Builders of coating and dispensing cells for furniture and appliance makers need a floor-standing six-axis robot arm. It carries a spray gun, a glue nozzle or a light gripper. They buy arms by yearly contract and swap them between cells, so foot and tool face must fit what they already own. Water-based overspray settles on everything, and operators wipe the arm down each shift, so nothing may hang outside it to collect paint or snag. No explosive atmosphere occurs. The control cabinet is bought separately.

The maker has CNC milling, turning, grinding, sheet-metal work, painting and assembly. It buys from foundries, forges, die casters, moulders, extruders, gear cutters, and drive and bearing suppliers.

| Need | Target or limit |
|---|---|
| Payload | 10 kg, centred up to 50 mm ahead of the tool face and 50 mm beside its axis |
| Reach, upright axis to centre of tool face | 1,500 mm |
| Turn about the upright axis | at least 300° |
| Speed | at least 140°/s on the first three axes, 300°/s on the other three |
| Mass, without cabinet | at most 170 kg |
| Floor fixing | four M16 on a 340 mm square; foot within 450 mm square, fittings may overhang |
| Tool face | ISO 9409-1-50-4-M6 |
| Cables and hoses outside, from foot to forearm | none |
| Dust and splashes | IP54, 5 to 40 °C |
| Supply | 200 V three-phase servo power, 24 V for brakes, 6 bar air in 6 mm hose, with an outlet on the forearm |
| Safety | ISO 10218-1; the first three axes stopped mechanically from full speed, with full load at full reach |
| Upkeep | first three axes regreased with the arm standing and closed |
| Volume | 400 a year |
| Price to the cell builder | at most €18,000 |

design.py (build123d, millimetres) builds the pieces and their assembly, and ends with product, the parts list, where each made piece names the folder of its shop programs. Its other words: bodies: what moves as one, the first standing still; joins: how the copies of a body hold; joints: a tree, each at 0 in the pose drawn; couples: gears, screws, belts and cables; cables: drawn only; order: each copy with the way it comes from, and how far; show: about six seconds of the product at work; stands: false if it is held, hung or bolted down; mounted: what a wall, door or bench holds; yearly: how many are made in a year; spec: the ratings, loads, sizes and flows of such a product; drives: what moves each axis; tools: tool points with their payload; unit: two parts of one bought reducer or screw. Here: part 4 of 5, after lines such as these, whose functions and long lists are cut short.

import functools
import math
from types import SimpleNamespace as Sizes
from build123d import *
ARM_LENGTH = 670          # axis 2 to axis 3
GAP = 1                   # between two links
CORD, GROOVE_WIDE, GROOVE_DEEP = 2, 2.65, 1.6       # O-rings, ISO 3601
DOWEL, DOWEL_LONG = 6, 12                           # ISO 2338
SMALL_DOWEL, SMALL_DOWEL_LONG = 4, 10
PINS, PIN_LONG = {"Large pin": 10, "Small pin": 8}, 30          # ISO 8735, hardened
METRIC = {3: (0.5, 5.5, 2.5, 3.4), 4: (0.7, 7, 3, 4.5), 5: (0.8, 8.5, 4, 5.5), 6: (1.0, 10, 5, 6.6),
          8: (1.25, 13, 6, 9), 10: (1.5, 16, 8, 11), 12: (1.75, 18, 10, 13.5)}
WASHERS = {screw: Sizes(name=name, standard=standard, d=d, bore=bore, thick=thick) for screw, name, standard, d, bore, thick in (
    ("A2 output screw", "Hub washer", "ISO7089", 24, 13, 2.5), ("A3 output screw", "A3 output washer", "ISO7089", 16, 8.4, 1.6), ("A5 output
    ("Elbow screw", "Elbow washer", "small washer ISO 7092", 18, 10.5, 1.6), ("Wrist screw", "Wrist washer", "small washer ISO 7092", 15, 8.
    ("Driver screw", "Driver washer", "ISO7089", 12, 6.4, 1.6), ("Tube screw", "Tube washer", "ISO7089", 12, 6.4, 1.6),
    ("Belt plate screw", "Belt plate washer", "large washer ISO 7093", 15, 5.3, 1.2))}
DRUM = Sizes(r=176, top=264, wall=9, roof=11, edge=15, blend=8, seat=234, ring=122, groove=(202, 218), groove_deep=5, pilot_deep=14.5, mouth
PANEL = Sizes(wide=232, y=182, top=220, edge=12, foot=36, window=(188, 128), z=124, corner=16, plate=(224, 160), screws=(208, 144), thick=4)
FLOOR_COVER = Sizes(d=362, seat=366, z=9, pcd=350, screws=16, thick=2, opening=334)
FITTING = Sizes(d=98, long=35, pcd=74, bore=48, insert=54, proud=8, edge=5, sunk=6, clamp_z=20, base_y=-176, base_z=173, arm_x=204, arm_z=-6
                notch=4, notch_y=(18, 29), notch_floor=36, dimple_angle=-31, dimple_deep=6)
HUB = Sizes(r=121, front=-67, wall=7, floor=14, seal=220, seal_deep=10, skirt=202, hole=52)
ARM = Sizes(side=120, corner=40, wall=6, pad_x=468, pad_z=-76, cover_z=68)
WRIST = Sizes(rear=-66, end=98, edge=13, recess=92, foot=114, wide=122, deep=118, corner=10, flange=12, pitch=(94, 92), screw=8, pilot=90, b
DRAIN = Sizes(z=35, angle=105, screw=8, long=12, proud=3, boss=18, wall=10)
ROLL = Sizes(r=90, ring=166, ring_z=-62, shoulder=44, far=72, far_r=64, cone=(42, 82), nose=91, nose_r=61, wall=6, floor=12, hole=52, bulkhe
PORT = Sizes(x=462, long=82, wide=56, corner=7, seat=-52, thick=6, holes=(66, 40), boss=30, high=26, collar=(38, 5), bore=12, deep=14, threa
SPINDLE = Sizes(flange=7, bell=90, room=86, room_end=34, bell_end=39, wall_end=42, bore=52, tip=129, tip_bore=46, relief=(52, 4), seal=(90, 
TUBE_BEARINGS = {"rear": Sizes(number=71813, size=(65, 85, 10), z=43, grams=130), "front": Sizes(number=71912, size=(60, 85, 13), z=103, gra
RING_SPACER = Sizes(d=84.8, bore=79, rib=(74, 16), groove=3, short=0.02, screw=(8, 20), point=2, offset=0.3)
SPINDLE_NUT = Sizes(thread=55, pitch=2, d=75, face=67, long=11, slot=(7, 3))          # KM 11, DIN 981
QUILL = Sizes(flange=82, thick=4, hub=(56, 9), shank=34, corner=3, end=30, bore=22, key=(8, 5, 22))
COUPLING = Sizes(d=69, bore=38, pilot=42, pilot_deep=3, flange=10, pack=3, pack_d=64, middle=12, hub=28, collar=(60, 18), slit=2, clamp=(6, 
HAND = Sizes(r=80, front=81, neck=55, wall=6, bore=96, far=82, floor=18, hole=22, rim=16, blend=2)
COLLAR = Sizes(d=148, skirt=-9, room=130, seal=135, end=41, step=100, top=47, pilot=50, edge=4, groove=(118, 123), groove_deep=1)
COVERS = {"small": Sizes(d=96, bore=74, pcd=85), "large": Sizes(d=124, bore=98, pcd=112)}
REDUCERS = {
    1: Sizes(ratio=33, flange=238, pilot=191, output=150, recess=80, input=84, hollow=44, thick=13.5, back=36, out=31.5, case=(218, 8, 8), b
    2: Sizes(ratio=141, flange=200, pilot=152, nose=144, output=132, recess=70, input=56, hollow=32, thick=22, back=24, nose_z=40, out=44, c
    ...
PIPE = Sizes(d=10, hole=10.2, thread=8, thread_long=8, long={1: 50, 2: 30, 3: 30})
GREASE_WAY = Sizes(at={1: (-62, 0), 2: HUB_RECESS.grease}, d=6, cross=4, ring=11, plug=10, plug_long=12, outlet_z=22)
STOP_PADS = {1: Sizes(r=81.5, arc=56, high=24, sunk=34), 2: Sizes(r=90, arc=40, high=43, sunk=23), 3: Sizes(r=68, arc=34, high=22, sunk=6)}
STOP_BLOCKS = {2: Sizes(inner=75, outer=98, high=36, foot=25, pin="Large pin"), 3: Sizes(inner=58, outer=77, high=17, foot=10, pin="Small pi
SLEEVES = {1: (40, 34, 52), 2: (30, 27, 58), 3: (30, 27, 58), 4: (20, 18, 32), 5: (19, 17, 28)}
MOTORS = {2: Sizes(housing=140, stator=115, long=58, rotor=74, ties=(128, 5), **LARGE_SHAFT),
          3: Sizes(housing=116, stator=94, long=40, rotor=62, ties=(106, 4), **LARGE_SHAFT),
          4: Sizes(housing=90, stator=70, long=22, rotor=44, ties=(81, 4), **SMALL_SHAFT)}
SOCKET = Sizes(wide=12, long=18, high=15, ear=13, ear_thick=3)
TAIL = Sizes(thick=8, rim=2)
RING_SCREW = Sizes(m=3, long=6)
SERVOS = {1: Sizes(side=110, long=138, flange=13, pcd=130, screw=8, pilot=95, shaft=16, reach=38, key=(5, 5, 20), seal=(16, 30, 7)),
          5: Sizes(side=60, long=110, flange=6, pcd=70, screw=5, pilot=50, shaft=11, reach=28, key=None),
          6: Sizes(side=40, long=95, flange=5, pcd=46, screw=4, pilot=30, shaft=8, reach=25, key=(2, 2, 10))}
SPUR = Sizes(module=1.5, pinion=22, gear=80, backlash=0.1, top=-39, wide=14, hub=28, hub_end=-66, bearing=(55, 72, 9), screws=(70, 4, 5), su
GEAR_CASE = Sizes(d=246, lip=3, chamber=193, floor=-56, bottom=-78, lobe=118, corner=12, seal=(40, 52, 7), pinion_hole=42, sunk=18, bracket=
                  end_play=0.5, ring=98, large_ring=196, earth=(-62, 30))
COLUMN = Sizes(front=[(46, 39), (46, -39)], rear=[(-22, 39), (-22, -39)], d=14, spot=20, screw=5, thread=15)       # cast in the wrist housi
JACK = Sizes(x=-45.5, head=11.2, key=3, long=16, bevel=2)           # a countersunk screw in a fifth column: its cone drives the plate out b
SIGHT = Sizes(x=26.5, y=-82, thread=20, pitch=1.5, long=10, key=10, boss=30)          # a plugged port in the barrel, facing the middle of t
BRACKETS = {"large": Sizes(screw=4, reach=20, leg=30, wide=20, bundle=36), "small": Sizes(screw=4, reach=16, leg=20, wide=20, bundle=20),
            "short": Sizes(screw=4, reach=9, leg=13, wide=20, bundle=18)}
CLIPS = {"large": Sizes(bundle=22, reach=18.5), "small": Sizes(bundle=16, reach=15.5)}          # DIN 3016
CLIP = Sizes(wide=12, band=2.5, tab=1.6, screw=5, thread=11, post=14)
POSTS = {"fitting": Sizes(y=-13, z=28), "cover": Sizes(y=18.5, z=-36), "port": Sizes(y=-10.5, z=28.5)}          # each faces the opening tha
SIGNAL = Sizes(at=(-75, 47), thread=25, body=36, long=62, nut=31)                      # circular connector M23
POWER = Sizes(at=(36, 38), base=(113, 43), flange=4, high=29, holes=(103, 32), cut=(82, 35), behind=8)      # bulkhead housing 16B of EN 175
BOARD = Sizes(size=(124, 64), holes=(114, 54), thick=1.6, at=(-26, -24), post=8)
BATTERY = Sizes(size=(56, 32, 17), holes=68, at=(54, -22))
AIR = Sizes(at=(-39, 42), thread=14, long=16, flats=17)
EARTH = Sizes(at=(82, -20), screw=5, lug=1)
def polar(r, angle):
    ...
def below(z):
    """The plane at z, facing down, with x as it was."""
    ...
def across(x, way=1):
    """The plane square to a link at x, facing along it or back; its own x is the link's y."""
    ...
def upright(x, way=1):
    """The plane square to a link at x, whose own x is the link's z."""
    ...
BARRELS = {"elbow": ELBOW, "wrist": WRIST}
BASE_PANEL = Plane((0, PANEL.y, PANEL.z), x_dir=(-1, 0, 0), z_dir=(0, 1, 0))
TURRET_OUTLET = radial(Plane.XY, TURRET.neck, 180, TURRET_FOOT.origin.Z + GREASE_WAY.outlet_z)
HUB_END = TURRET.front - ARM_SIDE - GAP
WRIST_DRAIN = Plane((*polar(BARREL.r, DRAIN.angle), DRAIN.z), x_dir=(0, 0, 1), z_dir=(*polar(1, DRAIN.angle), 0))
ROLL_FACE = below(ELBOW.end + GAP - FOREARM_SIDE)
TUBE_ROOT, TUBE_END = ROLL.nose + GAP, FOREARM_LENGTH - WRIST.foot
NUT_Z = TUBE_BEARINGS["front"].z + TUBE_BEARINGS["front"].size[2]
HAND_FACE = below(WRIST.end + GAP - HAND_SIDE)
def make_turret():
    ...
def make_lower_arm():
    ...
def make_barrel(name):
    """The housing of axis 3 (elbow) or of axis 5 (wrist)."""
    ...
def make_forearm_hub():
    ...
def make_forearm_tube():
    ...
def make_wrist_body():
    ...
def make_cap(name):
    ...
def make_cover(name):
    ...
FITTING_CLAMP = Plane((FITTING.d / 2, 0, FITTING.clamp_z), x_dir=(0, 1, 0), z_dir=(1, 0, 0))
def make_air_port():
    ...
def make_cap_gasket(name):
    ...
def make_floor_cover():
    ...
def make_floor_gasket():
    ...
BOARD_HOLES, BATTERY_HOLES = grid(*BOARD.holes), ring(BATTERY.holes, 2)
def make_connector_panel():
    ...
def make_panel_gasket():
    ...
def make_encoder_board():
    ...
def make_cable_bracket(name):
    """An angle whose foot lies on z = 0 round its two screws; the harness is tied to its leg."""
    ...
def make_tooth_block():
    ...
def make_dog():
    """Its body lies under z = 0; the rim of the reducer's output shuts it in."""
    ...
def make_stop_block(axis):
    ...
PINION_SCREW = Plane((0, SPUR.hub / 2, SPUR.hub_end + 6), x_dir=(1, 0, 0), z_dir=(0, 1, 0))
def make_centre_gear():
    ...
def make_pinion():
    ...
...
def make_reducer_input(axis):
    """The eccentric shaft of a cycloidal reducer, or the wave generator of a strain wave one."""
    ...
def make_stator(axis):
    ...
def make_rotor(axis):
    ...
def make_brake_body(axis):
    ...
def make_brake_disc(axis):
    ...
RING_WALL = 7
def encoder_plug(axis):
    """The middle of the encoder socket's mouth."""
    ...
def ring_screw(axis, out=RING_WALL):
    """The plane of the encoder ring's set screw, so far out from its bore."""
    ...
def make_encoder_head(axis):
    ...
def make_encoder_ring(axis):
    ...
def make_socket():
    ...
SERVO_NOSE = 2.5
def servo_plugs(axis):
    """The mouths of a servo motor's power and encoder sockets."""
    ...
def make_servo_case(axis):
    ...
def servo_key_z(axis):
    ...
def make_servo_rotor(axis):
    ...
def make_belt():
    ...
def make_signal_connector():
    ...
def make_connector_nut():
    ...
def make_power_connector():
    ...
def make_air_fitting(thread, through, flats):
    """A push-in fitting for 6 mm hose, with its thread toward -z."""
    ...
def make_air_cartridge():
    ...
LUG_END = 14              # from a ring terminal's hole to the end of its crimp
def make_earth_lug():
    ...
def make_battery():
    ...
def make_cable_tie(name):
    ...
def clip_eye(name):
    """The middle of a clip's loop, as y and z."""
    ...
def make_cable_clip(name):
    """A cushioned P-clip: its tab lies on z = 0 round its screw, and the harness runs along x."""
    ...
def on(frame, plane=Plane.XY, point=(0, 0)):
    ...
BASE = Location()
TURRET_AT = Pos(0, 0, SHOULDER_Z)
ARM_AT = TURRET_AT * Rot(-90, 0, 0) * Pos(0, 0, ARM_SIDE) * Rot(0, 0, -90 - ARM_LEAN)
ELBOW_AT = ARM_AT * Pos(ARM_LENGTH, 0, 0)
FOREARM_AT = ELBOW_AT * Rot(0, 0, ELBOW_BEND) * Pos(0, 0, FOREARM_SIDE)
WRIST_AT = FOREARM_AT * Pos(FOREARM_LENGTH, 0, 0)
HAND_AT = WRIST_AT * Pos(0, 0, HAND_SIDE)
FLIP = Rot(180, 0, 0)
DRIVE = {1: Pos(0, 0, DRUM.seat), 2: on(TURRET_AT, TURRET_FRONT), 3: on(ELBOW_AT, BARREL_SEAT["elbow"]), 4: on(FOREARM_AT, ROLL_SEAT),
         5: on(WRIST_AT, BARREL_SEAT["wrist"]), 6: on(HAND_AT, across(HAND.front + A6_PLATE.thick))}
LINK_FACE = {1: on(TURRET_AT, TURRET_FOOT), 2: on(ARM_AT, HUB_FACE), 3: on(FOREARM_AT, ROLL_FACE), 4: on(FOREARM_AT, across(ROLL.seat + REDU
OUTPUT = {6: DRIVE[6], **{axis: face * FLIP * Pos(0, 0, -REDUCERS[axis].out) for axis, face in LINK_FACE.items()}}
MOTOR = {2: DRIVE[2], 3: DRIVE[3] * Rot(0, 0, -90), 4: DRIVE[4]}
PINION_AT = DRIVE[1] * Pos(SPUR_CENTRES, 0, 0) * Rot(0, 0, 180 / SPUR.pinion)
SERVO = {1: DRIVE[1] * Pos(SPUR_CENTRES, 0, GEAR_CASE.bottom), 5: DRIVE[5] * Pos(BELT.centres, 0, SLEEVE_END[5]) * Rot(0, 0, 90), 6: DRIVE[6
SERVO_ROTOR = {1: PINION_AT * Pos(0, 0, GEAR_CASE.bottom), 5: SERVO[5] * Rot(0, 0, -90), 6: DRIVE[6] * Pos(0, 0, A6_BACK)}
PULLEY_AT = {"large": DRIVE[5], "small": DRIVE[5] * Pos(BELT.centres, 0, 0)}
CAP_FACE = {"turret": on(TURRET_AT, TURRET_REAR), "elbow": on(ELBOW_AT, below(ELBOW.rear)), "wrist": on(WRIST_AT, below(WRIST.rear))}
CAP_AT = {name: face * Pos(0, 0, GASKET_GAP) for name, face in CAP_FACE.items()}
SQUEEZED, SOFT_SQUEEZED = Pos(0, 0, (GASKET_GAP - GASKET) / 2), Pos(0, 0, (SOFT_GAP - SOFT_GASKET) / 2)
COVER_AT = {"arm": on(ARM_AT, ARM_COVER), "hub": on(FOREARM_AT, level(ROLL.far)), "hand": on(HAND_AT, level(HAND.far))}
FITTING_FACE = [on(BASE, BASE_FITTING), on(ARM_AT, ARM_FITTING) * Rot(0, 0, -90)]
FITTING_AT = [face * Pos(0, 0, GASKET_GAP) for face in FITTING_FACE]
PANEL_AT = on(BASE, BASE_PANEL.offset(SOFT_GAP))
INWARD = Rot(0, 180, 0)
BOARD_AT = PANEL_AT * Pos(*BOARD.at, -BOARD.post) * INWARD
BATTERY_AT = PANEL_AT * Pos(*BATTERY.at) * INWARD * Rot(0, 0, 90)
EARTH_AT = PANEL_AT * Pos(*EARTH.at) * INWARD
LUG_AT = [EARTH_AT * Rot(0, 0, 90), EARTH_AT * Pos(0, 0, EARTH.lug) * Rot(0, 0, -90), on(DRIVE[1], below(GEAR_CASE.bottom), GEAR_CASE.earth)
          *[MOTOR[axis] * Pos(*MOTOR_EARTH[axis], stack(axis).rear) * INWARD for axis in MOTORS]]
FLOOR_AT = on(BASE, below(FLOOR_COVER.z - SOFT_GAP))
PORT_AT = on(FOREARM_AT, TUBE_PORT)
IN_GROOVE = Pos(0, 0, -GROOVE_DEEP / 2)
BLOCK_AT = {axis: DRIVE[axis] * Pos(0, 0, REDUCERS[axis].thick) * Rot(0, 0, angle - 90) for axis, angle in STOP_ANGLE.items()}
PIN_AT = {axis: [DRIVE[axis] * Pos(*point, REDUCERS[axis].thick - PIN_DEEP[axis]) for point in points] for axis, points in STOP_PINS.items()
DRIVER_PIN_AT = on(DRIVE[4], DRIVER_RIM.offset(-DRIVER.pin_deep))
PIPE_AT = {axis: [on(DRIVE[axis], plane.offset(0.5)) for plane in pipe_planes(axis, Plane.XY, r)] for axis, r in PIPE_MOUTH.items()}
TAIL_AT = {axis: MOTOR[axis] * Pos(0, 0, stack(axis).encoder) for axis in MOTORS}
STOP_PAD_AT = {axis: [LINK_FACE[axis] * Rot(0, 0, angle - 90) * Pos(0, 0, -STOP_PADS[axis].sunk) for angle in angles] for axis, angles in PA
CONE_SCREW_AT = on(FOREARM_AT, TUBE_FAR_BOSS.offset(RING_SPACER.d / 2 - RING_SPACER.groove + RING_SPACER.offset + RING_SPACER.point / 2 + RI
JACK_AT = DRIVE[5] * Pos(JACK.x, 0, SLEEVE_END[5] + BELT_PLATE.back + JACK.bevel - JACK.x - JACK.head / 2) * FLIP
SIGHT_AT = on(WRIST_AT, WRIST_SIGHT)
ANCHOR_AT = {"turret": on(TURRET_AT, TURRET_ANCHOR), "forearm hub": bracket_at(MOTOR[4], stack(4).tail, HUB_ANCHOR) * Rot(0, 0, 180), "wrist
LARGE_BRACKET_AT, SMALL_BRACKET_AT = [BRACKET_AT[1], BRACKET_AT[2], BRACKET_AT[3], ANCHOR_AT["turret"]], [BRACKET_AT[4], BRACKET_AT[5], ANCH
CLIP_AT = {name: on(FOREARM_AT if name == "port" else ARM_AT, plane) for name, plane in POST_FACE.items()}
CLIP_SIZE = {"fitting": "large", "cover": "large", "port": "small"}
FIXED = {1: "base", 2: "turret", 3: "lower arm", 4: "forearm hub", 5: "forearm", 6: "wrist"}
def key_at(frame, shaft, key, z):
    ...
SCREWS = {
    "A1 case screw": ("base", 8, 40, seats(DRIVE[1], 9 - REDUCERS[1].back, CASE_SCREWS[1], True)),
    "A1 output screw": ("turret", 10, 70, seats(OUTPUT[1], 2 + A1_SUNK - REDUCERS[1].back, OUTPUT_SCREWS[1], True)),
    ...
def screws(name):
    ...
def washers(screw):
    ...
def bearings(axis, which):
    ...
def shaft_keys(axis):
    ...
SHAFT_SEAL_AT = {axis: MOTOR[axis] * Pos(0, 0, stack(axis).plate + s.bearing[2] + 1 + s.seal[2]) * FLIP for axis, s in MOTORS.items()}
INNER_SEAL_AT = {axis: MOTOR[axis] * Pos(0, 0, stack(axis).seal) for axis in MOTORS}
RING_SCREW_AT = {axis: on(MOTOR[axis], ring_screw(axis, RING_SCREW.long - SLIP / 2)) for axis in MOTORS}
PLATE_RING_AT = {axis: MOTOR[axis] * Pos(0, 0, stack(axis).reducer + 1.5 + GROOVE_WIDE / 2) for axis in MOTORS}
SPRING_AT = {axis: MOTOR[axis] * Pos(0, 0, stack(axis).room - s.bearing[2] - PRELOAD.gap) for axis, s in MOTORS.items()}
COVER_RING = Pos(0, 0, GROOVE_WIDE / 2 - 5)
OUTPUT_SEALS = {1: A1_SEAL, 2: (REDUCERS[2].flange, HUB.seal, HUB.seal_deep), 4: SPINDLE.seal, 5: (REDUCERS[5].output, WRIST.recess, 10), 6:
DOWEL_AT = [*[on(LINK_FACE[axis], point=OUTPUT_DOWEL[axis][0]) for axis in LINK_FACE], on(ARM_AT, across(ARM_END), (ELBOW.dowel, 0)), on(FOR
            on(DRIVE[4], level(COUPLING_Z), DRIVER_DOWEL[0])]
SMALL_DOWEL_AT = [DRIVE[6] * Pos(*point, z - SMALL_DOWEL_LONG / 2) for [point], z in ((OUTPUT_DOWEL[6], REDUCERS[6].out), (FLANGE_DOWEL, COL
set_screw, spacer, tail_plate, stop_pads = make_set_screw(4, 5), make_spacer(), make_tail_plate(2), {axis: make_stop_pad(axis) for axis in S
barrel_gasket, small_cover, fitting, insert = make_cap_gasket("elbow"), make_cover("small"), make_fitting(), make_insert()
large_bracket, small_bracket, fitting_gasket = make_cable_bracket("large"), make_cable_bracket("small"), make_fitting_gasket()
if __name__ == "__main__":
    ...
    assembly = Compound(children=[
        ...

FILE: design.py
        SERVO_ROTOR[1] * make_servo_rotor(1),  # A1 servo rotor-1
        SERVO[1] * Pos(0, 0, SERVO_NOSE) * FLIP * make_lip_seal(SERVOS[1].seal),  # A1 servo seal-1
        key_at(SERVO_ROTOR[1], SERVOS[1].shaft, SERVOS[1].key, servo_key_z(1)) * make_key(SERVOS[1].key),  # A1 key-1
        *screws("A1 motor screw"),  # A1 motor screw
        Pos(0, 0, DRUM.top - DRUM.groove_deep) * make_v_ring(DRUM.groove[0], DRUM.seat + REDUCERS[1].out - DRUM.top + DRUM.groove_deep),  # A1 V-ring-1
        DRIVE[1] * make_centre_gear(),  # Centre gear-1
        PINION_AT * make_pinion(),  # Pinion-1
        on(PINION_AT, PINION_SCREW.offset((SERVOS[1].shaft - SPUR.hub) / 2 + 5)) * set_screw,  # Set screw-1
        DRIVE[1] * make_gear_case(),  # Gear case-1
        DRIVE[1] * Pos(0, 0, GEAR_CASE.floor - SPUR.bearing[2]) * make_bearing_ring(SPUR.bearing, "inner"),  # Gear bearing inner-1
        DRIVE[1] * Pos(0, 0, GEAR_CASE.floor - SPUR.bearing[2]) * make_bearing_ring(SPUR.bearing, "outer"),  # Gear bearing outer-1
        DRIVE[1] * Pos(0, 0, GEAR_CASE_SEAL) * FLIP * make_lip_seal(GEAR_CASE.seal),  # A1 sleeve seal-1
        on(DRIVE[1], GEAR_CASE_MOTOR) * IN_GROOVE * make_face_ring(GEAR_CASE.ring),  # A1 O-ring-1
        DRIVE[1] * Pos(0, 0, -REDUCERS[1].back) * IN_GROOVE * make_face_ring(GEAR_CASE.large_ring),  # Gear case O-ring-1
        PIPE_AT[1][0] * make_grease_pipe(PIPE.long[1]),  # Long grease pipe-1
        BLOCK_AT[1] * make_tooth_block(),  # A1 stop block-1
        *screws("A1 block screw"),  # A1 block screw
        *screws("Centre gear screw"),  # Centre gear screw
        *screws("Gear case screw"),  # Gear case screw
        *screws("A1 bracket screw"),  # A1 bracket screw
        FLOOR_AT * make_floor_cover(),  # Floor cover-1
        on(BASE, below(FLOOR_COVER.z)) * SOFT_SQUEEZED * make_floor_gasket(),  # Floor gasket-1
        *screws("Floor screw"),  # Floor screw
        # Connector panel
        PANEL_AT * make_connector_panel(),  # Connector panel-1
        on(BASE, BASE_PANEL) * SOFT_SQUEEZED * make_panel_gasket(),  # Panel gasket-1
        PANEL_AT * Pos(*POWER.at, PANEL.thick) * make_power_connector(),  # Power connector-1
        *screws("Power screw"),  # Power screw
        PANEL_AT * Pos(*SIGNAL.at, PANEL.thick) * make_signal_connector(),  # Signal connector-1
        PANEL_AT * Pos(*SIGNAL.at) * make_connector_nut(),  # Connector nut-1
        PANEL_AT * Pos(*AIR.at, PANEL.thick) * make_air_fitting(AIR.thread, AIR.long, AIR.flats),  # Air inlet-1
        PANEL_AT * Pos(*AIR.at) * INWARD * make_nut(AIR.thread, AIR.flats, 4),  # Air inlet nut-1
        *screws("Earth stud"),  # Earth stud
        *[place * make_earth_lug() for place in LUG_AT],  # Earth lug
        EARTH_AT * Pos(0, 0, 2 * EARTH.lug) * make_nut(EARTH.screw, 8, 4.7),  # Earth nut-1
        BOARD_AT * make_encoder_board(),  # Encoder board-1
        *[BOARD_AT * Pos(*point, -BOARD.post) * spacer for point in BOARD_HOLES],  # Board spacer
        BATTERY_AT * make_battery(),  # Battery-1
        *screws("Panel screw"),  # Panel screw
        *screws("Board screw"),  # Board screw
        *screws("Battery screw"),  # Battery screw
        *screws("Earth screw"),  # Earth screw
        # Turret and axis 2
        TURRET_AT * make_turret(),  # Turret-1
        LINK_FACE[1] * Rot(0, 0, -90) * make_dog(),  # A1 stop dog-1
        *[place * stop_pads[1] for place in STOP_PAD_AT[1]],  # A1 stop pad
        *screws("Turret anchor screw"),  # Turret anchor screw
        on(TURRET_AT, TURRET_OUTLET) * make_set_screw(GREASE_WAY.plug, GREASE_WAY.plug_long),  # Outlet plug-1
        DRIVE[2] * make_reducer_case(2),  # A2 reducer case-1
        OUTPUT[2] * make_reducer_output(2),  # A2 reducer output-1
        MOTOR[2] * make_reducer_input(2),  # A2 reducer input-1
        OUTPUT[2] * make_cable_sleeve(2),  # A2 cable sleeve-1
        *screws("A2 case screw"),  # A2 case screw
        *washers("A2 output screw"),  # Hub washer
        *screws("A2 output screw"),  # A2 output screw
        BLOCK_AT[2] * make_stop_block(2),  # A2 stop block-1
        *screws("A2 block screw"),  # A2 block screw
        MOTOR[2] * make_motor_plate(2),  # A2 motor plate-1
        MOTOR[2] * make_motor_housing(2),  # A2 motor housing-1
        MOTOR[2] * make_rotor_shaft(2),  # A2 rotor shaft-1
        MOTOR[2] * make_stator(2),  # A2 stator-1
        MOTOR[2] * make_rotor(2),  # A2 rotor-1
        MOTOR[2] * make_brake_body(2),  # A2 brake-1
        MOTOR[2] * make_brake_disc(2),  # A2 brake disc-1
        MOTOR[2] * make_encoder_head(2),  # A2 encoder-1
        MOTOR[2] * make_encoder_ring(2),  # A2 encoder ring-1
        *bearings(2, "inner"),  # A2 bearing inner
        *bearings(2, "outer"),  # A2 bearing outer
        SPRING_AT[2] * make_preload_spring(2),  # A2 preload spring-1
        *shaft_keys(2),  # A2 key
        SHAFT_SEAL_AT[2] * make_lip_seal(MOTORS[2].seal),  # A2 shaft seal-1
        INNER_SEAL_AT[2] * make_lip_seal(MOTORS[2].seal),  # A2 reducer seal-1
        PLATE_RING_AT[2] * make_o_ring(MOTORS[2].spigot),  # A2 O-ring-1
        *screws("A2 tie screw"),  # A2 tie screw
        *screws("A2 brake screw"),  # A2 brake screw
        *screws("A2 encoder screw"),  # A2 encoder screw
        *screws("A2 socket screw"),  # A2 socket screw
        *screws("A2 earth screw"),  # A2 earth screw
        *screws("A2 bracket screw"),  # A2 bracket screw
        CAP_AT["turret"] * make_cap("turret"),  # Turret cap-1
        CAP_FACE["turret"] * SQUEEZED * make_cap_gasket("turret"),  # Turret gasket-1
        *screws("Turret cap screw"),  # Turret cap screw
        # Lower arm, elbow and axis 3
        ARM_AT * make_lower_arm(),  # Lower arm-1
        ARM_AT * Pos(0, 0, HUB_END - HUB.seal_deep) * make_lip_seal(OUTPUT_SEALS[2]),  # A2 output seal-1
        *[place * stop_pads[2] for place in STOP_PAD_AT[2]],  # A2 stop pad
        *[CLIP_AT[name] * make_cable_clip("large") for name in ("fitting", "cover")],  # Large clip
        *screws("Arm clip screw"),  # Arm clip screw
        ELBOW_AT * make_barrel("elbow"),  # Elbow housing-1
        DRIVE[3] * make_reducer_case(3),  # A3 reducer case-1
        OUTPUT[3] * make_reducer_output(3),  # A3 reducer output-1
        MOTOR[3] * make_reducer_input(3),  # A3 reducer input-1
        OUTPUT[3] * make_cable_sleeve(3),  # A3 cable sleeve-1
        *screws("A3 case screw"),  # A3 case screw
        *washers("A3 output screw"),  # A3 output washer
        *screws("A3 output screw"),  # A3 output screw
        BLOCK_AT[3] * make_stop_block(3),  # A3 stop block-1
        *screws("A3 block screw"),  # A3 block screw
        MOTOR[3] * make_motor_plate(3),  # A3 motor plate-1
        MOTOR[3] * make_motor_housing(3),  # A3 motor housing-1
        MOTOR[3] * make_rotor_shaft(3),  # A3 rotor shaft-1
        MOTOR[3] * make_stator(3),  # A3 stator-1
        MOTOR[3] * make_rotor(3),  # A3 rotor-1
        MOTOR[3] * make_brake_body(3),  # A3 brake-1
        MOTOR[3] * make_brake_disc(3),  # A3 brake disc-1
        MOTOR[3] * make_encoder_head(3),  # A3 encoder-1
        MOTOR[3] * make_encoder_ring(3),  # A3 encoder ring-1
        *bearings(3, "inner"),  # A3 bearing inner
        *bearings(3, "outer"),  # A3 bearing outer
        SPRING_AT[3] * make_preload_spring(3),  # A3 preload spring-1
        *shaft_keys(3),  # A3 key
        SHAFT_SEAL_AT[3] * make_lip_seal(MOTORS[3].seal),  # A3 shaft seal-1
        INNER_SEAL_AT[3] * make_lip_seal(MOTORS[3].seal),  # A3 reducer seal-1
        PLATE_RING_AT[3] * make_o_ring(MOTORS[3].spigot),  # A3 O-ring-1
        *screws("A3 tie screw"),  # A3 tie screw
        *screws("A3 brake screw"),  # A3 brake screw
        *screws("A3 encoder screw"),  # A3 encoder screw
        *screws("A3 socket screw"),  # A3 socket screw
        *screws("A3 earth screw"),  # A3 earth screw
        *screws("A3 bracket screw"),  # A3 bracket screw
        CAP_AT["elbow"] * make_cap("elbow"),  # Elbow cap-1
        *screws("Grease plug"),  # Grease plug
        *washers("Elbow screw"),  # Elbow washer
        *screws("Elbow screw"),  # Elbow screw
        *screws("Elbow cap screw"),  # Elbow cap screw
        *screws("Arm cover screw"),  # Arm cover screw
        # Forearm hub and axis 4
        FOREARM_AT * make_forearm_hub(),  # Forearm hub-1
        on(FOREARM_AT, below(ROLL.ring_z)) * make_v_ring(ROLL.ring, ROLL.ring_z - ROLL_FACE.origin.Z + GAP),  # A3 V-ring-1
        *[place * stop_pads[3] for place in STOP_PAD_AT[3]],  # A3 stop pad
        ANCHOR_AT["forearm hub"] * make_cable_bracket("short"),  # Short bracket-1
        ANCHOR_AT["forearm hub"] * make_cable_tie("short"),  # Short tie-1
        *screws("Hub anchor screw"),  # Hub anchor screw
        DRIVE[4] * make_reducer_case(4),  # A4 reducer case-1
        OUTPUT[4] * make_reducer_output(4),  # A4 reducer output-1
        MOTOR[4] * make_reducer_input(4),  # A4 reducer input-1
        OUTPUT[4] * make_cable_sleeve(4),  # A4 cable sleeve-1
        *screws("A4 case screw"),  # A4 case screw
        *screws("A4 output screw"),  # A4 output screw
        MOTOR[4] * make_motor_plate(4),  # A4 motor plate-1
        MOTOR[4] * make_motor_housing(4),  # A4 motor housing-1
        MOTOR[4] * make_rotor_shaft(4),  # A4 rotor shaft-1
        MOTOR[4] * make_stator(4),  # A4 stator-1
        MOTOR[4] * make_rotor(4),  # A4 rotor-1
        MOTOR[4] * make_brake_body(4),  # A4 brake-1
        MOTOR[4] * make_brake_disc(4),  # A4 brake disc-1
        MOTOR[4] * make_encoder_head(4),  # A4 encoder-1
        MOTOR[4] * make_encoder_ring(4),  # A4 encoder ring-1
        *bearings(4, "inner"),  # A4 bearing inner
        *bearings(4, "outer"),  # A4 bearing outer
        SPRING_AT[4] * make_preload_spring(4),  # A4 preload spring-1
        *shaft_keys(4),  # A4 key
        SHAFT_SEAL_AT[4] * make_lip_seal(MOTORS[4].seal),  # A4 shaft seal-1
        INNER_SEAL_AT[4] * make_lip_seal(MOTORS[4].seal),  # A4 reducer seal-1
        PLATE_RING_AT[4] * make_o_ring(MOTORS[4].spigot),  # A4 O-ring-1
        *screws("A4 tie screw"),  # A4 tie screw
        *screws("A4 brake screw"),  # A4 brake screw
        *screws("A4 encoder screw"),  # A4 encoder screw
        *screws("A4 socket screw"),  # A4 socket screw
        *screws("A4 earth screw"),  # A4 earth screw
        *screws("A4 bracket screw"),  # A4 bracket screw
        TAIL_AT[4] * make_tail_plate(4),  # Small tail plate-1
        TAIL_AT[4] * Pos(0, 0, -TAIL.thick) * make_bush(MOTORS[4].bush),  # Small bush-1
        DRIVE[4] * make_spindle(),  # A4 spindle-1
        DRIVE[4] * make_quill(),  # A4 quill-1
        key_at(DRIVE[4], QUILL.end, QUILL.key, QUILL_KEY) * make_key(QUILL.key),  # Quill key-1
        DRIVE[4] * make_coupling(),  # A4 coupling-1
        *screws("Coupling screw"),  # Coupling screw
        DRIVE[4] * make_driver(),  # A4 driver-1
        DRIVE[4] * make_ring_spacer(),  # A4 ring spacer-1
        CONE_SCREW_AT * make_cone_screw(),  # Spacer screw-1
        DRIVE[4] * Pos(0, 0, NUT_Z) * make_spindle_nut(),  # Spindle nut-1
        DRIVE[4] * Pos(0, 0, TUBE_BEARINGS["rear"].z) * make_bearing_ring(TUBE_BEARINGS["rear"].size, "inner"),  # Tube rear bearing inner-1
        DRIVE[4] * Pos(0, 0, TUBE_BEARINGS["rear"].z) * make_bearing_ring(TUBE_BEARINGS["rear"].size, "outer"),  # Tube rear bearing outer-1
        DRIVE[4] * Pos(0, 0, TUBE_BEARINGS["front"].z) * make_bearing_ring(TUBE_BEARINGS["front"].size, "inner"),  # Tube front bearing inner-1
        DRIVE[4] * Pos(0, 0, TUBE_BEARINGS["front"].z) * make_bearing_ring(TUBE_BEARINGS["front"].size, "outer"),  # Tube front bearing outer-1
        *washers("Driver screw"),  # Driver washer
        *screws("Driver screw"),  # Driver screw
        *washers("Tube screw"),  # Tube washer
        *screws("Tube screw"),  # Tube screw
        on(FOREARM_AT, across(TUBE_ROOT + SPINDLE.seal[2], -1)) * make_lip_seal(OUTPUT_SEALS[4]),  # A4 output seal-1
        COVER_AT["hub"] * make_cover("large"),  # Large cover-1
        COVER_AT["hub"] * COVER_RING * make_o_ring(COVERS["large"].bore),  # Large cover O-ring-1
        *screws("Hub cover screw"),  # Hub cover screw
        # Forearm, wrist housing and axis 5
        FOREARM_AT * make_forearm_tube(),  # Forearm tube-1
        CLIP_AT["port"] * make_cable_clip("small"),  # Small clip-1
        *screws("Tube clip screw"),  # Tube clip screw
        PORT_AT * make_air_port(),  # Air port-1
        PORT_AT * FLIP * make_air_fitting(PORT.thread, 6, 10),  # Air outlet-1
        PORT_AT * Pos(0, 0, PORT.thick + PORT.high - PORT.deep) * make_air_cartridge(),  # Air cartridge-1
        PORT_AT * FLIP * IN_GROOVE * make_face_ring(PORT.ring),  # Port O-ring-1
        WRIST_AT * make_barrel("wrist"),  # Wrist housing-1
        DRIVE[5] * make_reducer_case(5),  # A5 reducer case-1
        OUTPUT[5] * make_reducer_output(5),  # A5 reducer output-1
        DRIVE[5] * make_reducer_input(5),  # A5 reducer input-1
        OUTPUT[5] * make_cable_sleeve(5),  # A5 cable sleeve-1
        *screws("A5 case screw"),  # A5 case screw
        *washers("A5 output screw"),  # A5 output washer
        *screws("A5 output screw"),  # A5 output screw
        SERVO[5] * make_servo_case(5),  # A5 servo motor-1
        SERVO_ROTOR[5] * make_servo_rotor(5),  # A5 servo rotor-1
        *screws("A5 motor screw"),  # A5 motor screw
        WRIST_AT * Pos(0, 0, WRIST.end - OUTPUT_SEALS[5][2]) * make_lip_seal(OUTPUT_SEALS[5]),  # A5 output seal-1
        PULLEY_AT["large"] * make_pulley("large"),  # Large pulley-1
        PULLEY_AT["small"] * make_pulley("small"),  # Small pulley-1
        *[on(PULLEY_AT[name], upright(PULLEYS[name].bore / 2 + 4.5), (PULLEY_SCREW_Z, 0)) * set_screw for name in ("large", "small")],  # Set screw
        DRIVE[5] * make_belt(),  # Belt-1
        DRIVE[5] * Pos(0, 0, SLEEVE_END[5]) * make_belt_plate(),  # Belt plate-1
        JACK_AT * make_jack_screw(),  # Jack screw-1
        SIGHT_AT * make_sight_plug(),  # Sight plug-1
        *screws("A5 bracket screw"),  # A5 bracket screw
        CAP_AT["wrist"] * make_cap("wrist"),  # Wrist cap-1
        *screws("Port screw"),  # Port screw
        *washers("Wrist screw"),  # Wrist washer
        *screws("Wrist screw"),  # Wrist screw
        on(WRIST_AT, WRIST_DRAIN.offset(DRAIN.proud)) * make_set_screw(DRAIN.screw, DRAIN.long),  # Drain plug-1
        *washers("Belt plate screw"),  # Belt plate washer
        *screws("Belt plate screw"),  # Belt plate screw
        *screws("Wrist cap screw"),  # Wrist cap screw
        # Wrist body and axis 6
        HAND_AT * make_wrist_body(),  # Wrist body-1
        *screws("Wrist anchor screw"),  # Wrist anchor screw
        DRIVE[6] * make_a6_plate(),  # A6 motor plate-1
        DRIVE[6] * make_reducer_case(6),  # A6 reducer case-1
        OUTPUT[6] * make_reducer_output(6),  # A6 reducer output-1
        DRIVE[6] * make_reducer_input(6),  # A6 reducer input-1
        *screws("A6 case screw"),  # A6 case screw
        *screws("A6 output screw"),  # A6 output screw
        SERVO[6] * make_servo_case(6),  # A6 servo motor-1
        SERVO_ROTOR[6] * make_servo_rotor(6),  # A6 servo rotor-1
        key_at(SERVO_ROTOR[6], SERVOS[6].shaft, SERVOS[6].key, servo_key_z(6)) * make_key(SERVOS[6].key),  # A6 key-1
        *screws("A6 motor screw"),  # A6 motor screw
        DRIVE[6] * Pos(0, 0, A6_BACK + 2.5 + GROOVE_WIDE / 2) * make_o_ring(HAND.bore),  # A6 O-ring-1
        DRIVE[6] * make_collar(),  # Collar-1
        DRIVE[6] * Pos(0, 0, COLLAR.skirt) * make_lip_seal(OUTPUT_SEALS[6]),  # A6 output seal-1
        DRIVE[6] * make_tool_flange(),  # Tool flange-1
        *screws("A6 plate screw"),  # A6 plate screw
        *screws("Flange screw"),  # Flange screw
        *screws("Hand cover screw"),  # Hand cover screw
        # Pieces that several links share
        *[CAP_FACE[name] * SQUEEZED * barrel_gasket for name in BARRELS],  # Barrel gasket
        *[COVER_AT[name] * small_cover for name in ("arm", "hand")],  # Small cover
        *[COVER_AT[name] * COVER_RING * make_o_ring(COVERS["small"].bore) for name in ("arm", "hand")],  # Small cover O-ring
        *[face * SQUEEZED * fitting_gasket for face in FITTING_FACE],  # Fitting gasket
        *[place * fitting for place in FITTING_AT],  # Hose fitting
        *[place * insert for place in FITTING_AT],  # Hose insert
        *[on(place, FITTING_CLAMP.offset((FITTING.insert - FITTING.d) / 2 + 19.9)) * make_set_screw(6, 20) for place in FITTING_AT],  # Insert screw
        *screws("Base fitting screw"),  # Base fitting screw
        *screws("Arm fitting screw"),  # Arm fitting screw
        *[place * Pos(0, 0, -DOWEL_LONG / 2) * make_dowel() for place in DOWEL_AT],  # Dowel
        *[place * make_dowel(SMALL_DOWEL, SMALL_DOWEL_LONG) for place in SMALL_DOWEL_AT],  # Small dowel
        *[place * make_dowel(PINS["Large pin"], PIN_LONG) for place in PIN_AT[2]],  # Large pin
        *[place * make_dowel(PINS["Small pin"], PIN_LONG) for place in (*PIN_AT[1], *PIN_AT[3], DRIVER_PIN_AT)],  # Small pin
        *[place * make_grease_pipe(PIPE.long[axis]) for axis in (2, 3) for place in PIPE_AT[axis]],  # Grease pipe
        *[on(LINK_FACE[axis], point=point) * IN_GROOVE * make_face_ring(GREASE_WAY.ring) for axis, point in GREASE_WAY.at.items()],  # Grease O-ring
        *[TAIL_AT[axis] * tail_plate for axis in (2, 3)],  # Large tail plate
        *[TAIL_AT[axis] * Pos(0, 0, -TAIL.thick) * make_bush(MOTORS[axis].bush) for axis in (2, 3)],  # Large bush
        *[RING_SCREW_AT[axis] * make_set_screw(RING_SCREW.m, RING_SCREW.long) for axis in MOTORS],  # Ring screw
        *[MOTOR[axis] * Pos(*SOCKET_AT[axis], stack(axis).rear) * make_socket() for axis in MOTORS],  # Motor socket
        *[place * large_bracket for place in LARGE_BRACKET_AT],  # Large bracket
        *[place * small_bracket for place in SMALL_BRACKET_AT],  # Small bracket
        *[place * make_cable_tie("large") for place in LARGE_BRACKET_AT],  # Large tie
        *[place * make_cable_tie("small") for place in SMALL_BRACKET_AT],  # Small tie
    ])


# ---------------------------------------------------------------- the harness

def spot(frame, x=0, y=0, z=0):
    return (frame * Pos(x, y, z)).position


def way(frame, x=0, y=0, z=1):
    return spot(frame, x, y, z) - frame.position


def listed(vector):
    return [round(v, 4) for v in vector]


def in_clip(name, x):
    """The point so far along the harness from the middle of a clip."""
    return spot(CLIP_AT[name], x, *clip_eye(CLIP_SIZE[name]))

def in_tie(body, name, z):
    """The point so far along the harness from the foot of a link's anchor."""
    return spot(ANCHOR_AT[body], -BRACKETS[name].reach - BRACKETS[name].bundle / 2, 0, z)


# The harness's middle line from the base to the wrist: name of the branch that leaves it, body, point, and the radius that it bends with there
TRUNK = [
    ("start", "base", spot(BASE, 0, 75, 90), 0), ("", "base", spot(BASE, 0, 0, 90), 42), ("", "base", spot(DRIVE[1], z=SLEEVE_END[1]), 0),
    ("", "turret", spot(DRIVE[1], z=REDUCERS[1].out), 0), ("", "turret", spot(BASE, 0, 0, 334), 42), ("", "turret", spot(BASE, 0, 59, 334), 40), ("", "turret", in_tie("turret", "large", -30), 40),
    ("A2", "turret", in_tie("turret", "large", 29), 0), ("", "turret", in_tie("turret", "large", 68), 38), ("", "turret", spot(TURRET_AT, 0, 190, 0), 38), ("", "turret", spot(DRIVE[2], z=SLEEVE_END[2]), 0),
    ("", "lower arm", spot(DRIVE[2], z=REDUCERS[2].out), 0), ("", "lower arm", spot(ARM_AT, z=POSTS["fitting"].z - clip_eye("large")[1]), 45),
    *[("", "lower arm", in_clip(name, x), 200) for name, x in (("fitting", -50), ("fitting", 50), ("cover", -50))], ("A3", "lower arm", in_clip("cover", 32), 0),
    ("", "lower arm", in_clip("cover", ARM_LENGTH - ARM.pad_x - 68), 34), ("", "lower arm", spot(ELBOW_AT, -68, 0, -123), 33), ("", "lower arm", spot(ELBOW_AT, 0, 0, -123), 33),
    ("", "lower arm", spot(DRIVE[3], z=SLEEVE_END[3]), 0), ("", "forearm hub", spot(DRIVE[3], z=REDUCERS[3].out - 6), 0),
    ("", "forearm hub", in_tie("forearm hub", "short", ROLL.seat + stack(4).tail), 23), ("A4", "forearm hub", in_tie("forearm hub", "short", 14), 0),
    ("", "forearm hub", in_tie("forearm hub", "short", 43), 21.5), ("", "forearm hub", spot(DRIVE[4], z=stack(4).tail - 43), 21.5),
    ("", "forearm hub", spot(DRIVE[4], z=SLEEVE_END[4]), 0), ("", "forearm", spot(DRIVE[4], z=REDUCERS[4].out), 0), ("", "forearm", spot(DRIVE[4], z=QUILL_TIP + 30), 200),
    ("", "forearm", in_clip("port", -40), 200), ("air", "forearm", in_clip("port", 20), 0), ("", "forearm", in_clip("port", 50), 100), ("A5", "forearm", spot(WRIST_AT, -75, 0, -18), 100),
    ("", "forearm", spot(WRIST_AT, z=-18), 21), ("", "forearm", spot(DRIVE[5], z=SLEEVE_END[5] + 2), 0),
    ("", "wrist", spot(DRIVE[5], z=REDUCERS[5].out), 0), ("", "wrist", spot(HAND_AT, z=HAND_FACE.origin.Z + HAND.floor), 30), ("", "wrist", in_tie("wrist", "small", 8), 30), ("A6", "wrist", in_tie("wrist", "small", 20), 0)]
# Each line's diameter, and its place in the bundle as radius and angle
LANES = {"air": (6, 0, 0), "encoder 4": (4, 5.5, 50), "encoder 6": (4, 5.5, 99), "power 6": (5, 5.5, 147), "encoder 5": (4, 5.5, 195), "power 5": (5, 5.5, 243), "power 4": (5, 5.5, 297),
         "power 3": (7, 7, 353), "encoder 3": (4, 9, 123), "power 2": (8, 11.5, 171), "encoder 2": (4, 9, 270)}
BOARD_PLUGS = {axis: (19 * axis - 66.5, -17) for axis in REDUCERS}          # encoder sockets on the board
BOARD_TRUNK, BOARD_BATTERY = (-28, 16), (16, 20)


def trunk():
    """The middle line with its bends rounded, as (name, body, point, direction, side)."""
    points, side, out = [row[2] for row in TRUNK], Vector(1, 0, 0), []
    for k, (name, body, point, radius) in enumerate(TRUNK):
        come = (point - points[k - 1] if k else points[1] - point).normalized()
        if not radius:
            out.append((name, body, point, come, side))
            continue
        go = (points[k + 1] - point).normalized()
        angle, hinge = come.get_angle(go), Axis((0, 0, 0), come.cross(go))
        back = radius * math.tan(math.radians(angle / 2))
        out.append(("", body, point - come * back, come, side))
        side = side.rotate(hinge, angle)
        out.append((name, body, point + go * back, go, side))
    return out


def mark(body, frame, point, direction):
    return [body, listed(spot(frame, *point)), listed(way(frame, *direction))]


def along_trunk(line, until):
    d, r, angle = LANES[line]
    x, y = polar(r, angle)
    out = []
    for name, body, point, direction, side in trunk():
        out.append([body, listed(point + side * x + direction.cross(side) * y), listed(direction)])
        if name == until:
            return out


# The leads of motors 2 to 4 turn back to their sockets from beyond their anchors: points and directions in the motor's frame, for power and for the encoder
LEAD_TURNS = {2: ([((-30, -39, -268), (-37, 77, 0)), ((-48, 0, -226), (0, 0, 1))], [((14, -58, -242), (28, 20, 0)), ((28, -48, -226), (0, 0, 1))]),
              3: ([((-42, -58, -120), (-0.3, 0.6, -1)), ((-48, -26, -140), (0, 1, 0))], [((30, -56, -134), (0, 0, -1)), ((15, -52, -150), (-15, 4, 0))]),
              4: ([((-22, -24, -133), (-32, 44, 0)), ((-37, 0, -106), (0, 0, 1))], [((18, -22, -128), (0.3, 1, 0)), ((14, 18, -128), (-0.5, 1, 0)), ((0, 37, -106), (0, 0, 1))])}


def motor_ends(axis):
    """The last points of an axis's power cable and of its encoder cable."""
    body = FIXED[axis]
    if axis == 6:           # round the motor to its plugs, which lie under the cover
        r = 16
        return [[mark(body, SERVO[6], (side * 2 * r, -y, z), (0, 1, 0)), mark(body, SERVO[6], (side * 2 * r, y + 6, z), (0, 1, 0)), mark(body, SERVO[6], (side * r, y + 6 + r, z), (-side, 0, 0)),
                 mark(body, SERVO[6], (x, y, z), (0, -1, 0))] for (x, y, z), side in zip(servo_plugs(6), (1, -1))]
    if axis in SERVOS:
        return [[mark(body, SERVO[axis], plug, (0, -1, 0))] for plug in servo_plugs(axis)]
    mouths = (*SOCKET_AT[axis], stack(axis).rear - SOCKET.high), encoder_plug(axis)
    return [[*[mark(body, MOTOR[axis], *point) for point in points], mark(body, MOTOR[axis], mouth, (0, 0, 1))] for points, mouth in zip(LEAD_TURNS[axis], mouths)]


def cable(d, finish, through):
    return {"d": d, "finish": finish + " rubber", "through": through}


def harness():
    out = []
    for axis in REDUCERS:
        x = POWER.at[0] + 11 * axis - 44
        starts = [[mark("base", PANEL_AT, (x, POWER.at[1], -POWER.behind), (0, 0, -1)), mark("base", PANEL_AT, (0.8 * x, 8, -54), (-0.2, -0.8, -0.5))],
                  [mark("base", BOARD_AT, (*BOARD_PLUGS[axis], BOARD.thick), (0, 0, 1))]]
        for kind, finish, start, end in zip(("power", "encoder"), ("orange", "green"), starts, motor_ends(axis)):
            line = f"{kind} {axis}"
            out.append(cable(LANES[line][0], finish, start + along_trunk(line, f"A{axis}") + end) if axis > 1 else cable(8 if kind == "power" else 4, finish, start + end))
    for axis, s in MOTORS.items():          # the leads of stator, brake and housing's earth to their socket
        body, z, (x, y) = FIXED[axis], stack(axis), lead_hole(axis)[0]
        out.append(cable(s.lead - 2, "black", [mark(body, MOTOR[axis], (x, y, z.room + 2), (0, 0, -1)), mark(body, MOTOR[axis], (x, y, z.rear), (0, 0, -1))]))
        out.append(cable(2, "blue", [mark(body, MOTOR[axis], (SOCKET_AT[axis][0], -SOCKET.long / 2, z.rear - 11), (0, -1, 0)),
                                     mark(body, MOTOR[axis], (*polar(s.brake[0] / 2, 222), z.rear - 11), (*polar(1, 42), 0))]))
        out.append(cable(2.5, "yellow", [mark(body, LUG_AT[axis + 1], (LUG_END, 0, 2), (1, 0, 0)), mark(body, MOTOR[axis], (*polar(MOTOR_EARTH[axis][1], 140), z.rear - 9), (*polar(1, 230), -0.2)),
                                         mark(body, MOTOR[axis], (SOCKET_AT[axis][0], SOCKET.long / 2, z.rear - 11), (0, -1, 0))]))
    inward, outward = (0, 0, -1), (0, 0, 1)
    crimp = lambda k, sense: mark("base", LUG_AT[k], (LUG_END, 0, 2), (sense, 0, 0))
    out += [cable(6, "blue", [mark("base", PANEL_AT, (*AIR.at, PANEL.thick - AIR.long), inward), *along_trunk("air", "air"),          # a loop of slack lets the port be drawn out
                              mark("forearm", PORT_AT, (39, -2.5, -51), outward), mark("forearm", PORT_AT, (19, 0, -32), (-1, 0, 0)), mark("forearm", PORT_AT, (0, 0, -14), outward)]),
            cable(7, "grey", [mark("base", PANEL_AT, (*SIGNAL.at, PANEL.thick - 18), inward), mark("base", PANEL_AT, (-40, 16, -46), (0.8, -0.6, 0)),
                              mark("base", BOARD_AT, (*BOARD_TRUNK, BOARD.thick), inward)]),
            *[cable(1.5, finish, [mark("base", BATTERY_AT, (0, x, BATTERY.size[2]), outward), mark("base", PANEL_AT, (6, x - 14, -36), (-1, 0.2, 0)),
                                  mark("base", BOARD_AT, (BOARD_BATTERY[0] + x, BOARD_BATTERY[1], BOARD.thick), inward)]) for x, finish in ((-1.25, "red"), (1.25, "black"))],
            cable(3, "yellow", [mark("base", PANEL_AT, (POWER.at[0] + 35, POWER.at[1], -POWER.behind), inward), mark("base", PANEL_AT, (80, 22, -20), (0.2, -1, 0.2)), crimp(0, -1)]),
            cable(3, "yellow", [crimp(1, 1), mark("base", PANEL_AT, (EARTH.at[0], -48, -20), inward), mark("base", PANEL_AT, (72, -10, -70), (-0.2, 0.6, -0.8)), crimp(2, -1)])]
    return out


# ---------------------------------------------------------------- the product

def made(name, material, finish):
    return {name: {"folder": name.lower().replace(" ", "_"), "material": material, "finish": finish}}


def bought(what, grams=None, finish=None, material=None, threads=None):
    return {key: value for key, value in dict(bought=what, grams=grams, finish=finish, material=material, threads=threads).items() if value}


def thread(male, m, start, end, pitch=None):
    return {"male": male, "d": m, "pitch": pitch or METRIC[m][0], "from": list(start), "to": list(end)}


def thread_list(rows):
    return [thread(False, m, (*point, z), (*point, z + into * deep)) for z, into, points, m, deep in rows for point in points]


def radial_thread(plane, m, deep):
    return thread(False, m, listed(plane.origin), listed(plane.offset(-deep).origin))


def size_name(size):
    return "x".join(f"{v:g}" for v in size)


def lip_seal(size):
    return bought(f"radial lip seal {size_name(size)}", finish="black rubber", material="rubber NBR")


def o_ring(d):
    return bought(f"ORING {o_ring_bore(d):g}x{CORD}")


def parallel_key(key):
    return bought(f"parallel key DIN 6885-{1 if key[0] == key[1] else 3} {size_name(key)}", finish="steel", material="steel C45")


# What each reducer is, and the grams of its case, output and input. Reducer 1 shares its grease with the gear case
REDUCER_NAMES = {1: ("hollow cycloidal reducer 33:1, 490 N m, with angular contact output bearings", 6600, 7400, 1200),
                 2: ("sealed hollow cycloidal reducer 141:1, 600 N m, with angular contact output bearings", 5600, 3900, 400),
                 3: ("sealed hollow cycloidal reducer 105:1, 245 N m, with angular contact output bearings", 2900, 1600, 350),
                 4: ("sealed hollow strain wave reducer size 25, 80:1, 63 N m, with crossed roller output bearing", 700, 680, 80),
                 5: ("sealed hollow strain wave reducer size 20, 50:1, 33 N m, with crossed roller output bearing", 520, 430, 170),
                 6: ("sealed strain wave reducer size 17, 50:1, 21 N m, with crossed roller output bearing", 400, 250, 50)}
SERVO_NAMES = {1: ("AC servo motor 1 kW 200 V 3.2 N m, with oil seal, 24 V brake, 23-bit multi-turn encoder and screw-locked plugs", 4600, 1100),
               5: ("AC servo motor 200 W 200 V 0.64 N m, with 24 V brake, 23-bit multi-turn encoder and screw-locked plugs", 1050, 250),
               6: ("AC servo motor 100 W 200 V 0.32 N m, with 24 V brake, 23-bit multi-turn encoder and screw-locked plugs", 520, 120)}
# Motor, grams of stator and rotor, brake, its grams, bearing, its grams
MOTOR_NAMES = {2: ("frameless AC servo motor 1.5 kW 200 V 4.8 N m", 2100, 780, "spring-applied brake 24 V 14 W 8 N m", 620, "6909", 130),
               3: ("frameless AC servo motor 750 W 200 V 2.4 N m", 950, 230, "spring-applied brake 24 V 11 W 4 N m", 620, "6909", 130),
               4: ("frameless AC servo motor 400 W 200 V 1.0 N m", 280, 80, "spring-applied brake 24 V 7 W 1.5 N m", 240, "6806", 26)}
ALU, CAST, WHITE = "aluminium 6061-T6", "aluminium A356", "white paint"


def pieces():
    out = {}
    for row in [("Base", "cast iron", WHITE),
                *[(name, CAST, WHITE) for name in ("Turret", "Lower arm", "Elbow housing", "Forearm hub", "Forearm tube", "Wrist housing", "Wrist body", "Turret cap", "Elbow cap", "Wrist cap")],
                *[(name, ALU, WHITE) for name in ("Small cover", "Large cover", "Hose fitting", "Air port")],
                *[(name, ALU, "aluminium") for name in ("Gear case", "Small pulley", "Large pulley", "Belt plate", "A6 motor plate", "Large tail plate", "Small tail plate", "A4 driver")],
                *[(f"A{axis} motor {name}", ALU, "aluminium") for axis in MOTORS for name in ("plate", "housing")],
                *[(name, "alloy steel 42CrMo4", "steel") for name in (*[f"A{axis} rotor shaft" for axis in MOTORS], "A4 spindle", "A4 quill")],
                *[(name, "alloy steel 42CrMo4", "blackened steel") for name in ("A1 stop block", "A1 stop dog")],          # from quenched and tempered bar
                *[(f"A{axis} cable sleeve", "steel C45", "steel") for axis in SLEEVES],
                *[(name, "case-hardening steel 16MnCr5", "steel") for name in ("Centre gear", "Pinion")],
                *[(name, "rubber NBR", "grey rubber") for name in ("Floor gasket", "Panel gasket", "Turret gasket", "Barrel gasket")],
                *[(name, "steel DC01", "zinc steel") for name in ("Floor cover", "Large bracket", "Small bracket", "Short bracket")],
                *[(f"A{axis} stop pad", "TPU", "#d8a020 plastic") for axis in STOP_PADS], ("A4 ring spacer", "steel C45", "steel"),
                ("Connector panel", "mild steel S235", WHITE), ("Hose insert", "acetal (POM)", "light grey plastic"), ("Collar", ALU, "black paint"),
                ("Tool flange", "steel C45", "blackened steel"), ("Encoder board", "FR4", "green plastic"), ("Fitting gasket", "rubber NBR", "black rubber"),
                *[(f"A{axis} stop block", "steel C45", "blackened steel") for axis in STOP_BLOCKS]]:
        out |= made(*row)
    for axis, (what, *grams) in REDUCER_NAMES.items():
        ports = [radial_thread(plane, PIPE.thread, PIPE.thread_long + 2) for plane in grease_ports(axis)]
        for part, weight, rows in zip(("case", "output", "input"), grams, (case_threads, output_threads, input_threads)):
            out[f"A{axis} reducer {part}"] = bought(what, weight, "steel", "steel", thread_list(rows(axis)) + ports * (part == "case"))
        if axis in MOTORS:
            out[f"A{axis} reducer seal"] = bought(what, None, "black rubber", "rubber NBR")
    for axis, (what, case, rotor) in SERVO_NAMES.items():
        out |= {f"A{axis} servo motor": bought(what, case, "black paint"), f"A{axis} servo rotor": bought(what, rotor, "steel")}
    for axis, (what, stator, rotor, brake, brake_grams, bearing, bearing_grams) in MOTOR_NAMES.items():
        s = MOTORS[axis]
        encoder, bearing = f"hollow-shaft multi-turn absolute encoder 20-bit in an aluminium housing, bore {s.ring}", f"ball bearing {bearing}-2Z {size_name(s.bearing)}"
        out |= {f"A{axis} stator": bought(what, stator, "copper"), f"A{axis} rotor": bought(what, rotor, "dark grey paint"),
                f"A{axis} brake": bought(brake, 0.85 * brake_grams, "zinc steel"), f"A{axis} brake disc": bought(brake, 0.15 * brake_grams, "dark grey paint"),
                f"A{axis} encoder": bought(encoder, 2 * s.ring, "aluminium", ALU),
                f"A{axis} encoder ring": bought(encoder, 1.5 * s.ring, "steel", threads=[radial_thread(ring_screw(axis), RING_SCREW.m, RING_WALL)]),
                f"A{axis} bearing inner": bought(bearing, 0.6 * bearing_grams, "steel"), f"A{axis} bearing outer": bought(bearing, 0.4 * bearing_grams, "steel"),
                f"A{axis} key": parallel_key(s.key), f"A{axis} shaft seal": lip_seal(s.seal), f"A{axis} O-ring": o_ring(s.spigot),
                f"A{axis} preload spring": bought(f"bearing preload disc spring for an outer ring of {s.bearing[1]}, {3 * s.bearing[1]} N as fitted", finish="blackened steel", material="spring steel") | {"flexible": True}}
    for name, s in TUBE_BEARINGS.items():
        out |= {f"Tube {name} bearing {which}": bought(f"angular contact ball bearing {s.number} AC-2RZ {size_name(s.size)}", share * s.grams, "steel") for which, share in (("inner", 0.6), ("outer", 0.4))}
    out |= {s.name: bought(f"{s.standard} M{SCREWS[screw][1]}", finish="zinc steel", material="steel") for screw, s in WASHERS.items()}
    out |= {name: bought(f"hardened dowel pin ISO 8735 {d}x{PIN_LONG}", finish="steel", material="steel") for name, d in PINS.items()}
    out |= {f"{MOTORS[axis].size.title()} bush": bought(f"dry-running polymer bush {size_name(MOTORS[axis].bush)}", finish="dark grey plastic", material="acetal (POM)") for axis in (2, 4)}
    out |= {name: bought(f"grease extension pipe M{PIPE.thread}, {PIPE.d}x{PIPE.long[axis]}, with sealing rings and screw plug", finish="zinc steel", material="steel",
                         threads=[thread(True, PIPE.thread, (0, 0, 0), (0, 0, -PIPE.thread_long))]) for name, axis in (("Long grease pipe", 1), ("Grease pipe", 2))}
    gear_bearing = f"ball bearing 6811 {size_name(SPUR.bearing)}"
    return out | {name: bought(f"ISO4762 M{m}x{long}", finish="zinc steel") for name, (body, m, long, places) in SCREWS.items()} | {f"A{axis} output seal": lip_seal(size) for axis, size in OUTPUT_SEALS.items()} | {
        "A1 key": parallel_key(SERVOS[1].key), "A6 key": parallel_key(SERVOS[6].key), "A1 sleeve seal": lip_seal(GEAR_CASE.seal),
        "Gear bearing inner": bought(gear_bearing, 48, "steel"), "Gear bearing outer": bought(gear_bearing, 35, "steel"),
        "A1 V-ring": bought(f"V-ring seal for a seat of {DRUM.groove[0]}, free bore {round(0.97 * DRUM.groove[0])}", finish="black rubber", material="rubber NBR"), "A3 V-ring": bought(f"V-ring seal for a seat of {ROLL.ring}, free bore {round(0.97 * ROLL.ring)}", finish="black rubber", material="rubber NBR"),
        "A6 O-ring": o_ring(HAND.bore), "Small cover O-ring": o_ring(COVERS["small"].bore), "Large cover O-ring": o_ring(COVERS["large"].bore),
        "A1 O-ring": bought(f"ORING {GEAR_CASE.ring}x{CORD}"), "Port O-ring": bought(f"ORING {PORT.ring}x{CORD}"),
        "Gear case O-ring": bought(f"ORING {GEAR_CASE.large_ring}x{CORD}"), "Grease O-ring": bought(f"ORING {GREASE_WAY.ring}x{CORD}"),
        "A1 servo seal": bought(SERVO_NAMES[1][0], None, "black rubber", "rubber NBR"),
        "A4 coupling": bought(f"backlash-free double disc-pack coupling {COUPLING.d} across, 100 N m, peak 150, with flange and keyed clamp hub {QUILL.end}", 600, "steel", threads=[
            *thread_list([(COUPLING_Z, 1, DRIVER_SCREWS, COUPLING.bolts[2], COUPLING.flange)]), radial_thread(COUPLING_THREAD, COUPLING.clamp[0], 19)]),
        "Quill key": parallel_key(QUILL.key),
        "Spindle nut": bought(f"bearing lock nut KM 11, M{SPINDLE_NUT.thread}x{SPINDLE_NUT.pitch}", 160, "steel", "steel", [thread(False, SPINDLE_NUT.thread, (0, 0, 0), (0, 0, SPINDLE_NUT.long), SPINDLE_NUT.pitch)]),
        "Spacer screw": bought(f"set screw with cone point ISO 4027 M{size_name(RING_SPACER.screw)}", finish="blackened steel", material="steel",
                               threads=[thread(True, RING_SPACER.screw[0], (0, 0, 0), (0, 0, 3 - RING_SPACER.screw[1]))]),
        "Jack screw": bought(f"ISO10642 M{COLUMN.screw}x{JACK.long}", finish="zinc steel"),
        "Sight plug": bought(f"screw plug DIN 906 M{SIGHT.thread}x{SIGHT.pitch}", finish="zinc steel", material="steel", threads=[thread(True, SIGHT.thread, (0, 0, 0), (0, 0, -SIGHT.long), SIGHT.pitch)]),
        **{f"{name.title()} clip": bought(f"cushioned P-clip DIN 3016 {s.bundle}x{CLIP.wide}, steel and EPDM", s.bundle / 2, "zinc steel") for name, s in CLIPS.items()},
        "Ring screw": bought(f"ISO4026 M{RING_SCREW.m}x{RING_SCREW.long}"), "Small dowel": bought(f"ISO2338 {SMALL_DOWEL}x{SMALL_DOWEL_LONG}"),
        "Outlet plug": bought(f"ISO4026 M{GREASE_WAY.plug}x{GREASE_WAY.plug_long}"), "Drain plug": bought(f"ISO4026 M{DRAIN.screw}x{DRAIN.long}"),
        "Earth nut": bought(f"ISO4032 M{EARTH.screw}"), "Earth lug": bought(f"serrated ring terminal M{EARTH.screw} for 2.5 mm2", 2, "brass"),
        "Set screw": bought("ISO4026 M4x5"), "Insert screw": bought("ISO4026 M6x20", finish="zinc steel"), "Dowel": bought(f"ISO2338 {DOWEL}x{DOWEL_LONG}"),
        "Belt": bought("timing belt 60-S4.5M-216", 3, "black rubber", "rubber CR"),
        "Power connector": bought("heavy-duty connector 16B with its gasket, 40 poles and earth, 16 A 500 V", 230, "light grey paint"),
        "Signal connector": bought("circular connector M23 with its sealing ring and plug, 19 poles, screened", 100, "dark grey paint", threads=[thread(True, SIGNAL.thread, (0, 0, 0), (0, 0, -18), 1.5)]),
        "Connector nut": bought("ring nut M25x1.5", 10, "brass", threads=[thread(False, SIGNAL.thread, (0, 0, 0), (0, 0, -5), 1.5)]),
        "Air inlet": bought("push-in bulkhead union M14x1 for 6 mm hose, with its sealing washer", 22, "brass", threads=[thread(True, AIR.thread, (0, 0, 0), (0, 0, -AIR.long), 1)]),
        "Air inlet nut": bought("lock nut M14x1", 4, "brass", threads=[thread(False, AIR.thread, (0, 0, 0), (0, 0, 4), 1)]),
        "Air outlet": bought("push-in fitting M6 for 6 mm hose, with its sealing washer", 5, "brass", threads=[thread(True, PORT.thread, (0, 0, 0), (0, 0, -6))]),
        "Air cartridge": bought("barbed push-in cartridge for 6 mm hose, with its O-ring", 3, "black plastic"),
        "Board spacer": bought("hexagon spacer M3x8, male and female", 2, "brass", threads=[thread(True, 3, (0, 0, 0), (0, 0, -PANEL.thick)), thread(False, 3, (0, 0, BOARD.post), (0, 0, BOARD.post - 6))]),
        "Battery": bought("encoder battery pack 3.6 V 5.2 Ah, primary cells, with holder and plug lead", 48, "blue plastic"),
        "Motor socket": bought("keyed motor socket, 6 poles, 26 A 250 V", 5, "white plastic"),
        "Large tie": bought("cable tie 3.5x150", 1, "black plastic", "PA6"), **{name: bought("cable tie 3.5x100", 1, "black plastic", "PA6") for name in ("Small tie", "Short tie")}}


def copies(*names):
    """The copies that the names stand for: all of a screw or washer, the first of any other piece, or the one that is numbered."""
    counts = {name: len(row[3]) for name, row in SCREWS.items()} | {s.name: len(SCREWS[screw][3]) for screw, s in WASHERS.items()}
    count = lambda name: counts.get(name, 1)
    return [copy for name in names for copy in ([name] if name[0] == "@" or name.rpartition("-")[2].isdigit() else [f"{name}-{k + 1}" for k in range(count(name))])]


def of(axis, *names):
    return copies(*[f"A{axis} {name}" for name in names])


BRACKET_COPY = {1: "Large bracket-1", 2: "Large bracket-2", 3: "Large bracket-3", 4: "Small bracket-1", 5: "Small bracket-2"}
ANCHOR_COPY = {"turret": "Large bracket-4", "forearm hub": "Short bracket-1", "wrist": "Small bracket-3"}
STOP_PAD_COPIES = {axis: [f"A{axis} stop pad-{k}" for k in (1, 2)] for axis in STOP_PADS}
PIN_COPIES = {1: ["Small pin-1", "Small pin-2"], 2: ["Large pin-1", "Large pin-2"], 3: ["Small pin-3", "Small pin-4"]}
DRIVER_PIN = "Small pin-5"
PIPE_COPIES = {1: ["Long grease pipe-1"], 2: ["Grease pipe-1"], 3: ["Grease pipe-2", "Grease pipe-3"]}
TAIL_COPY = {2: "Large tail plate-1", 3: "Large tail plate-2", 4: "Small tail plate-1"}
BUSH_COPY = {axis: name.replace("tail plate", "bush") for axis, name in TAIL_COPY.items()}
TIE_OF = {name: name.replace("bracket", "tie") for name in (*BRACKET_COPY.values(), *ANCHOR_COPY.values())}
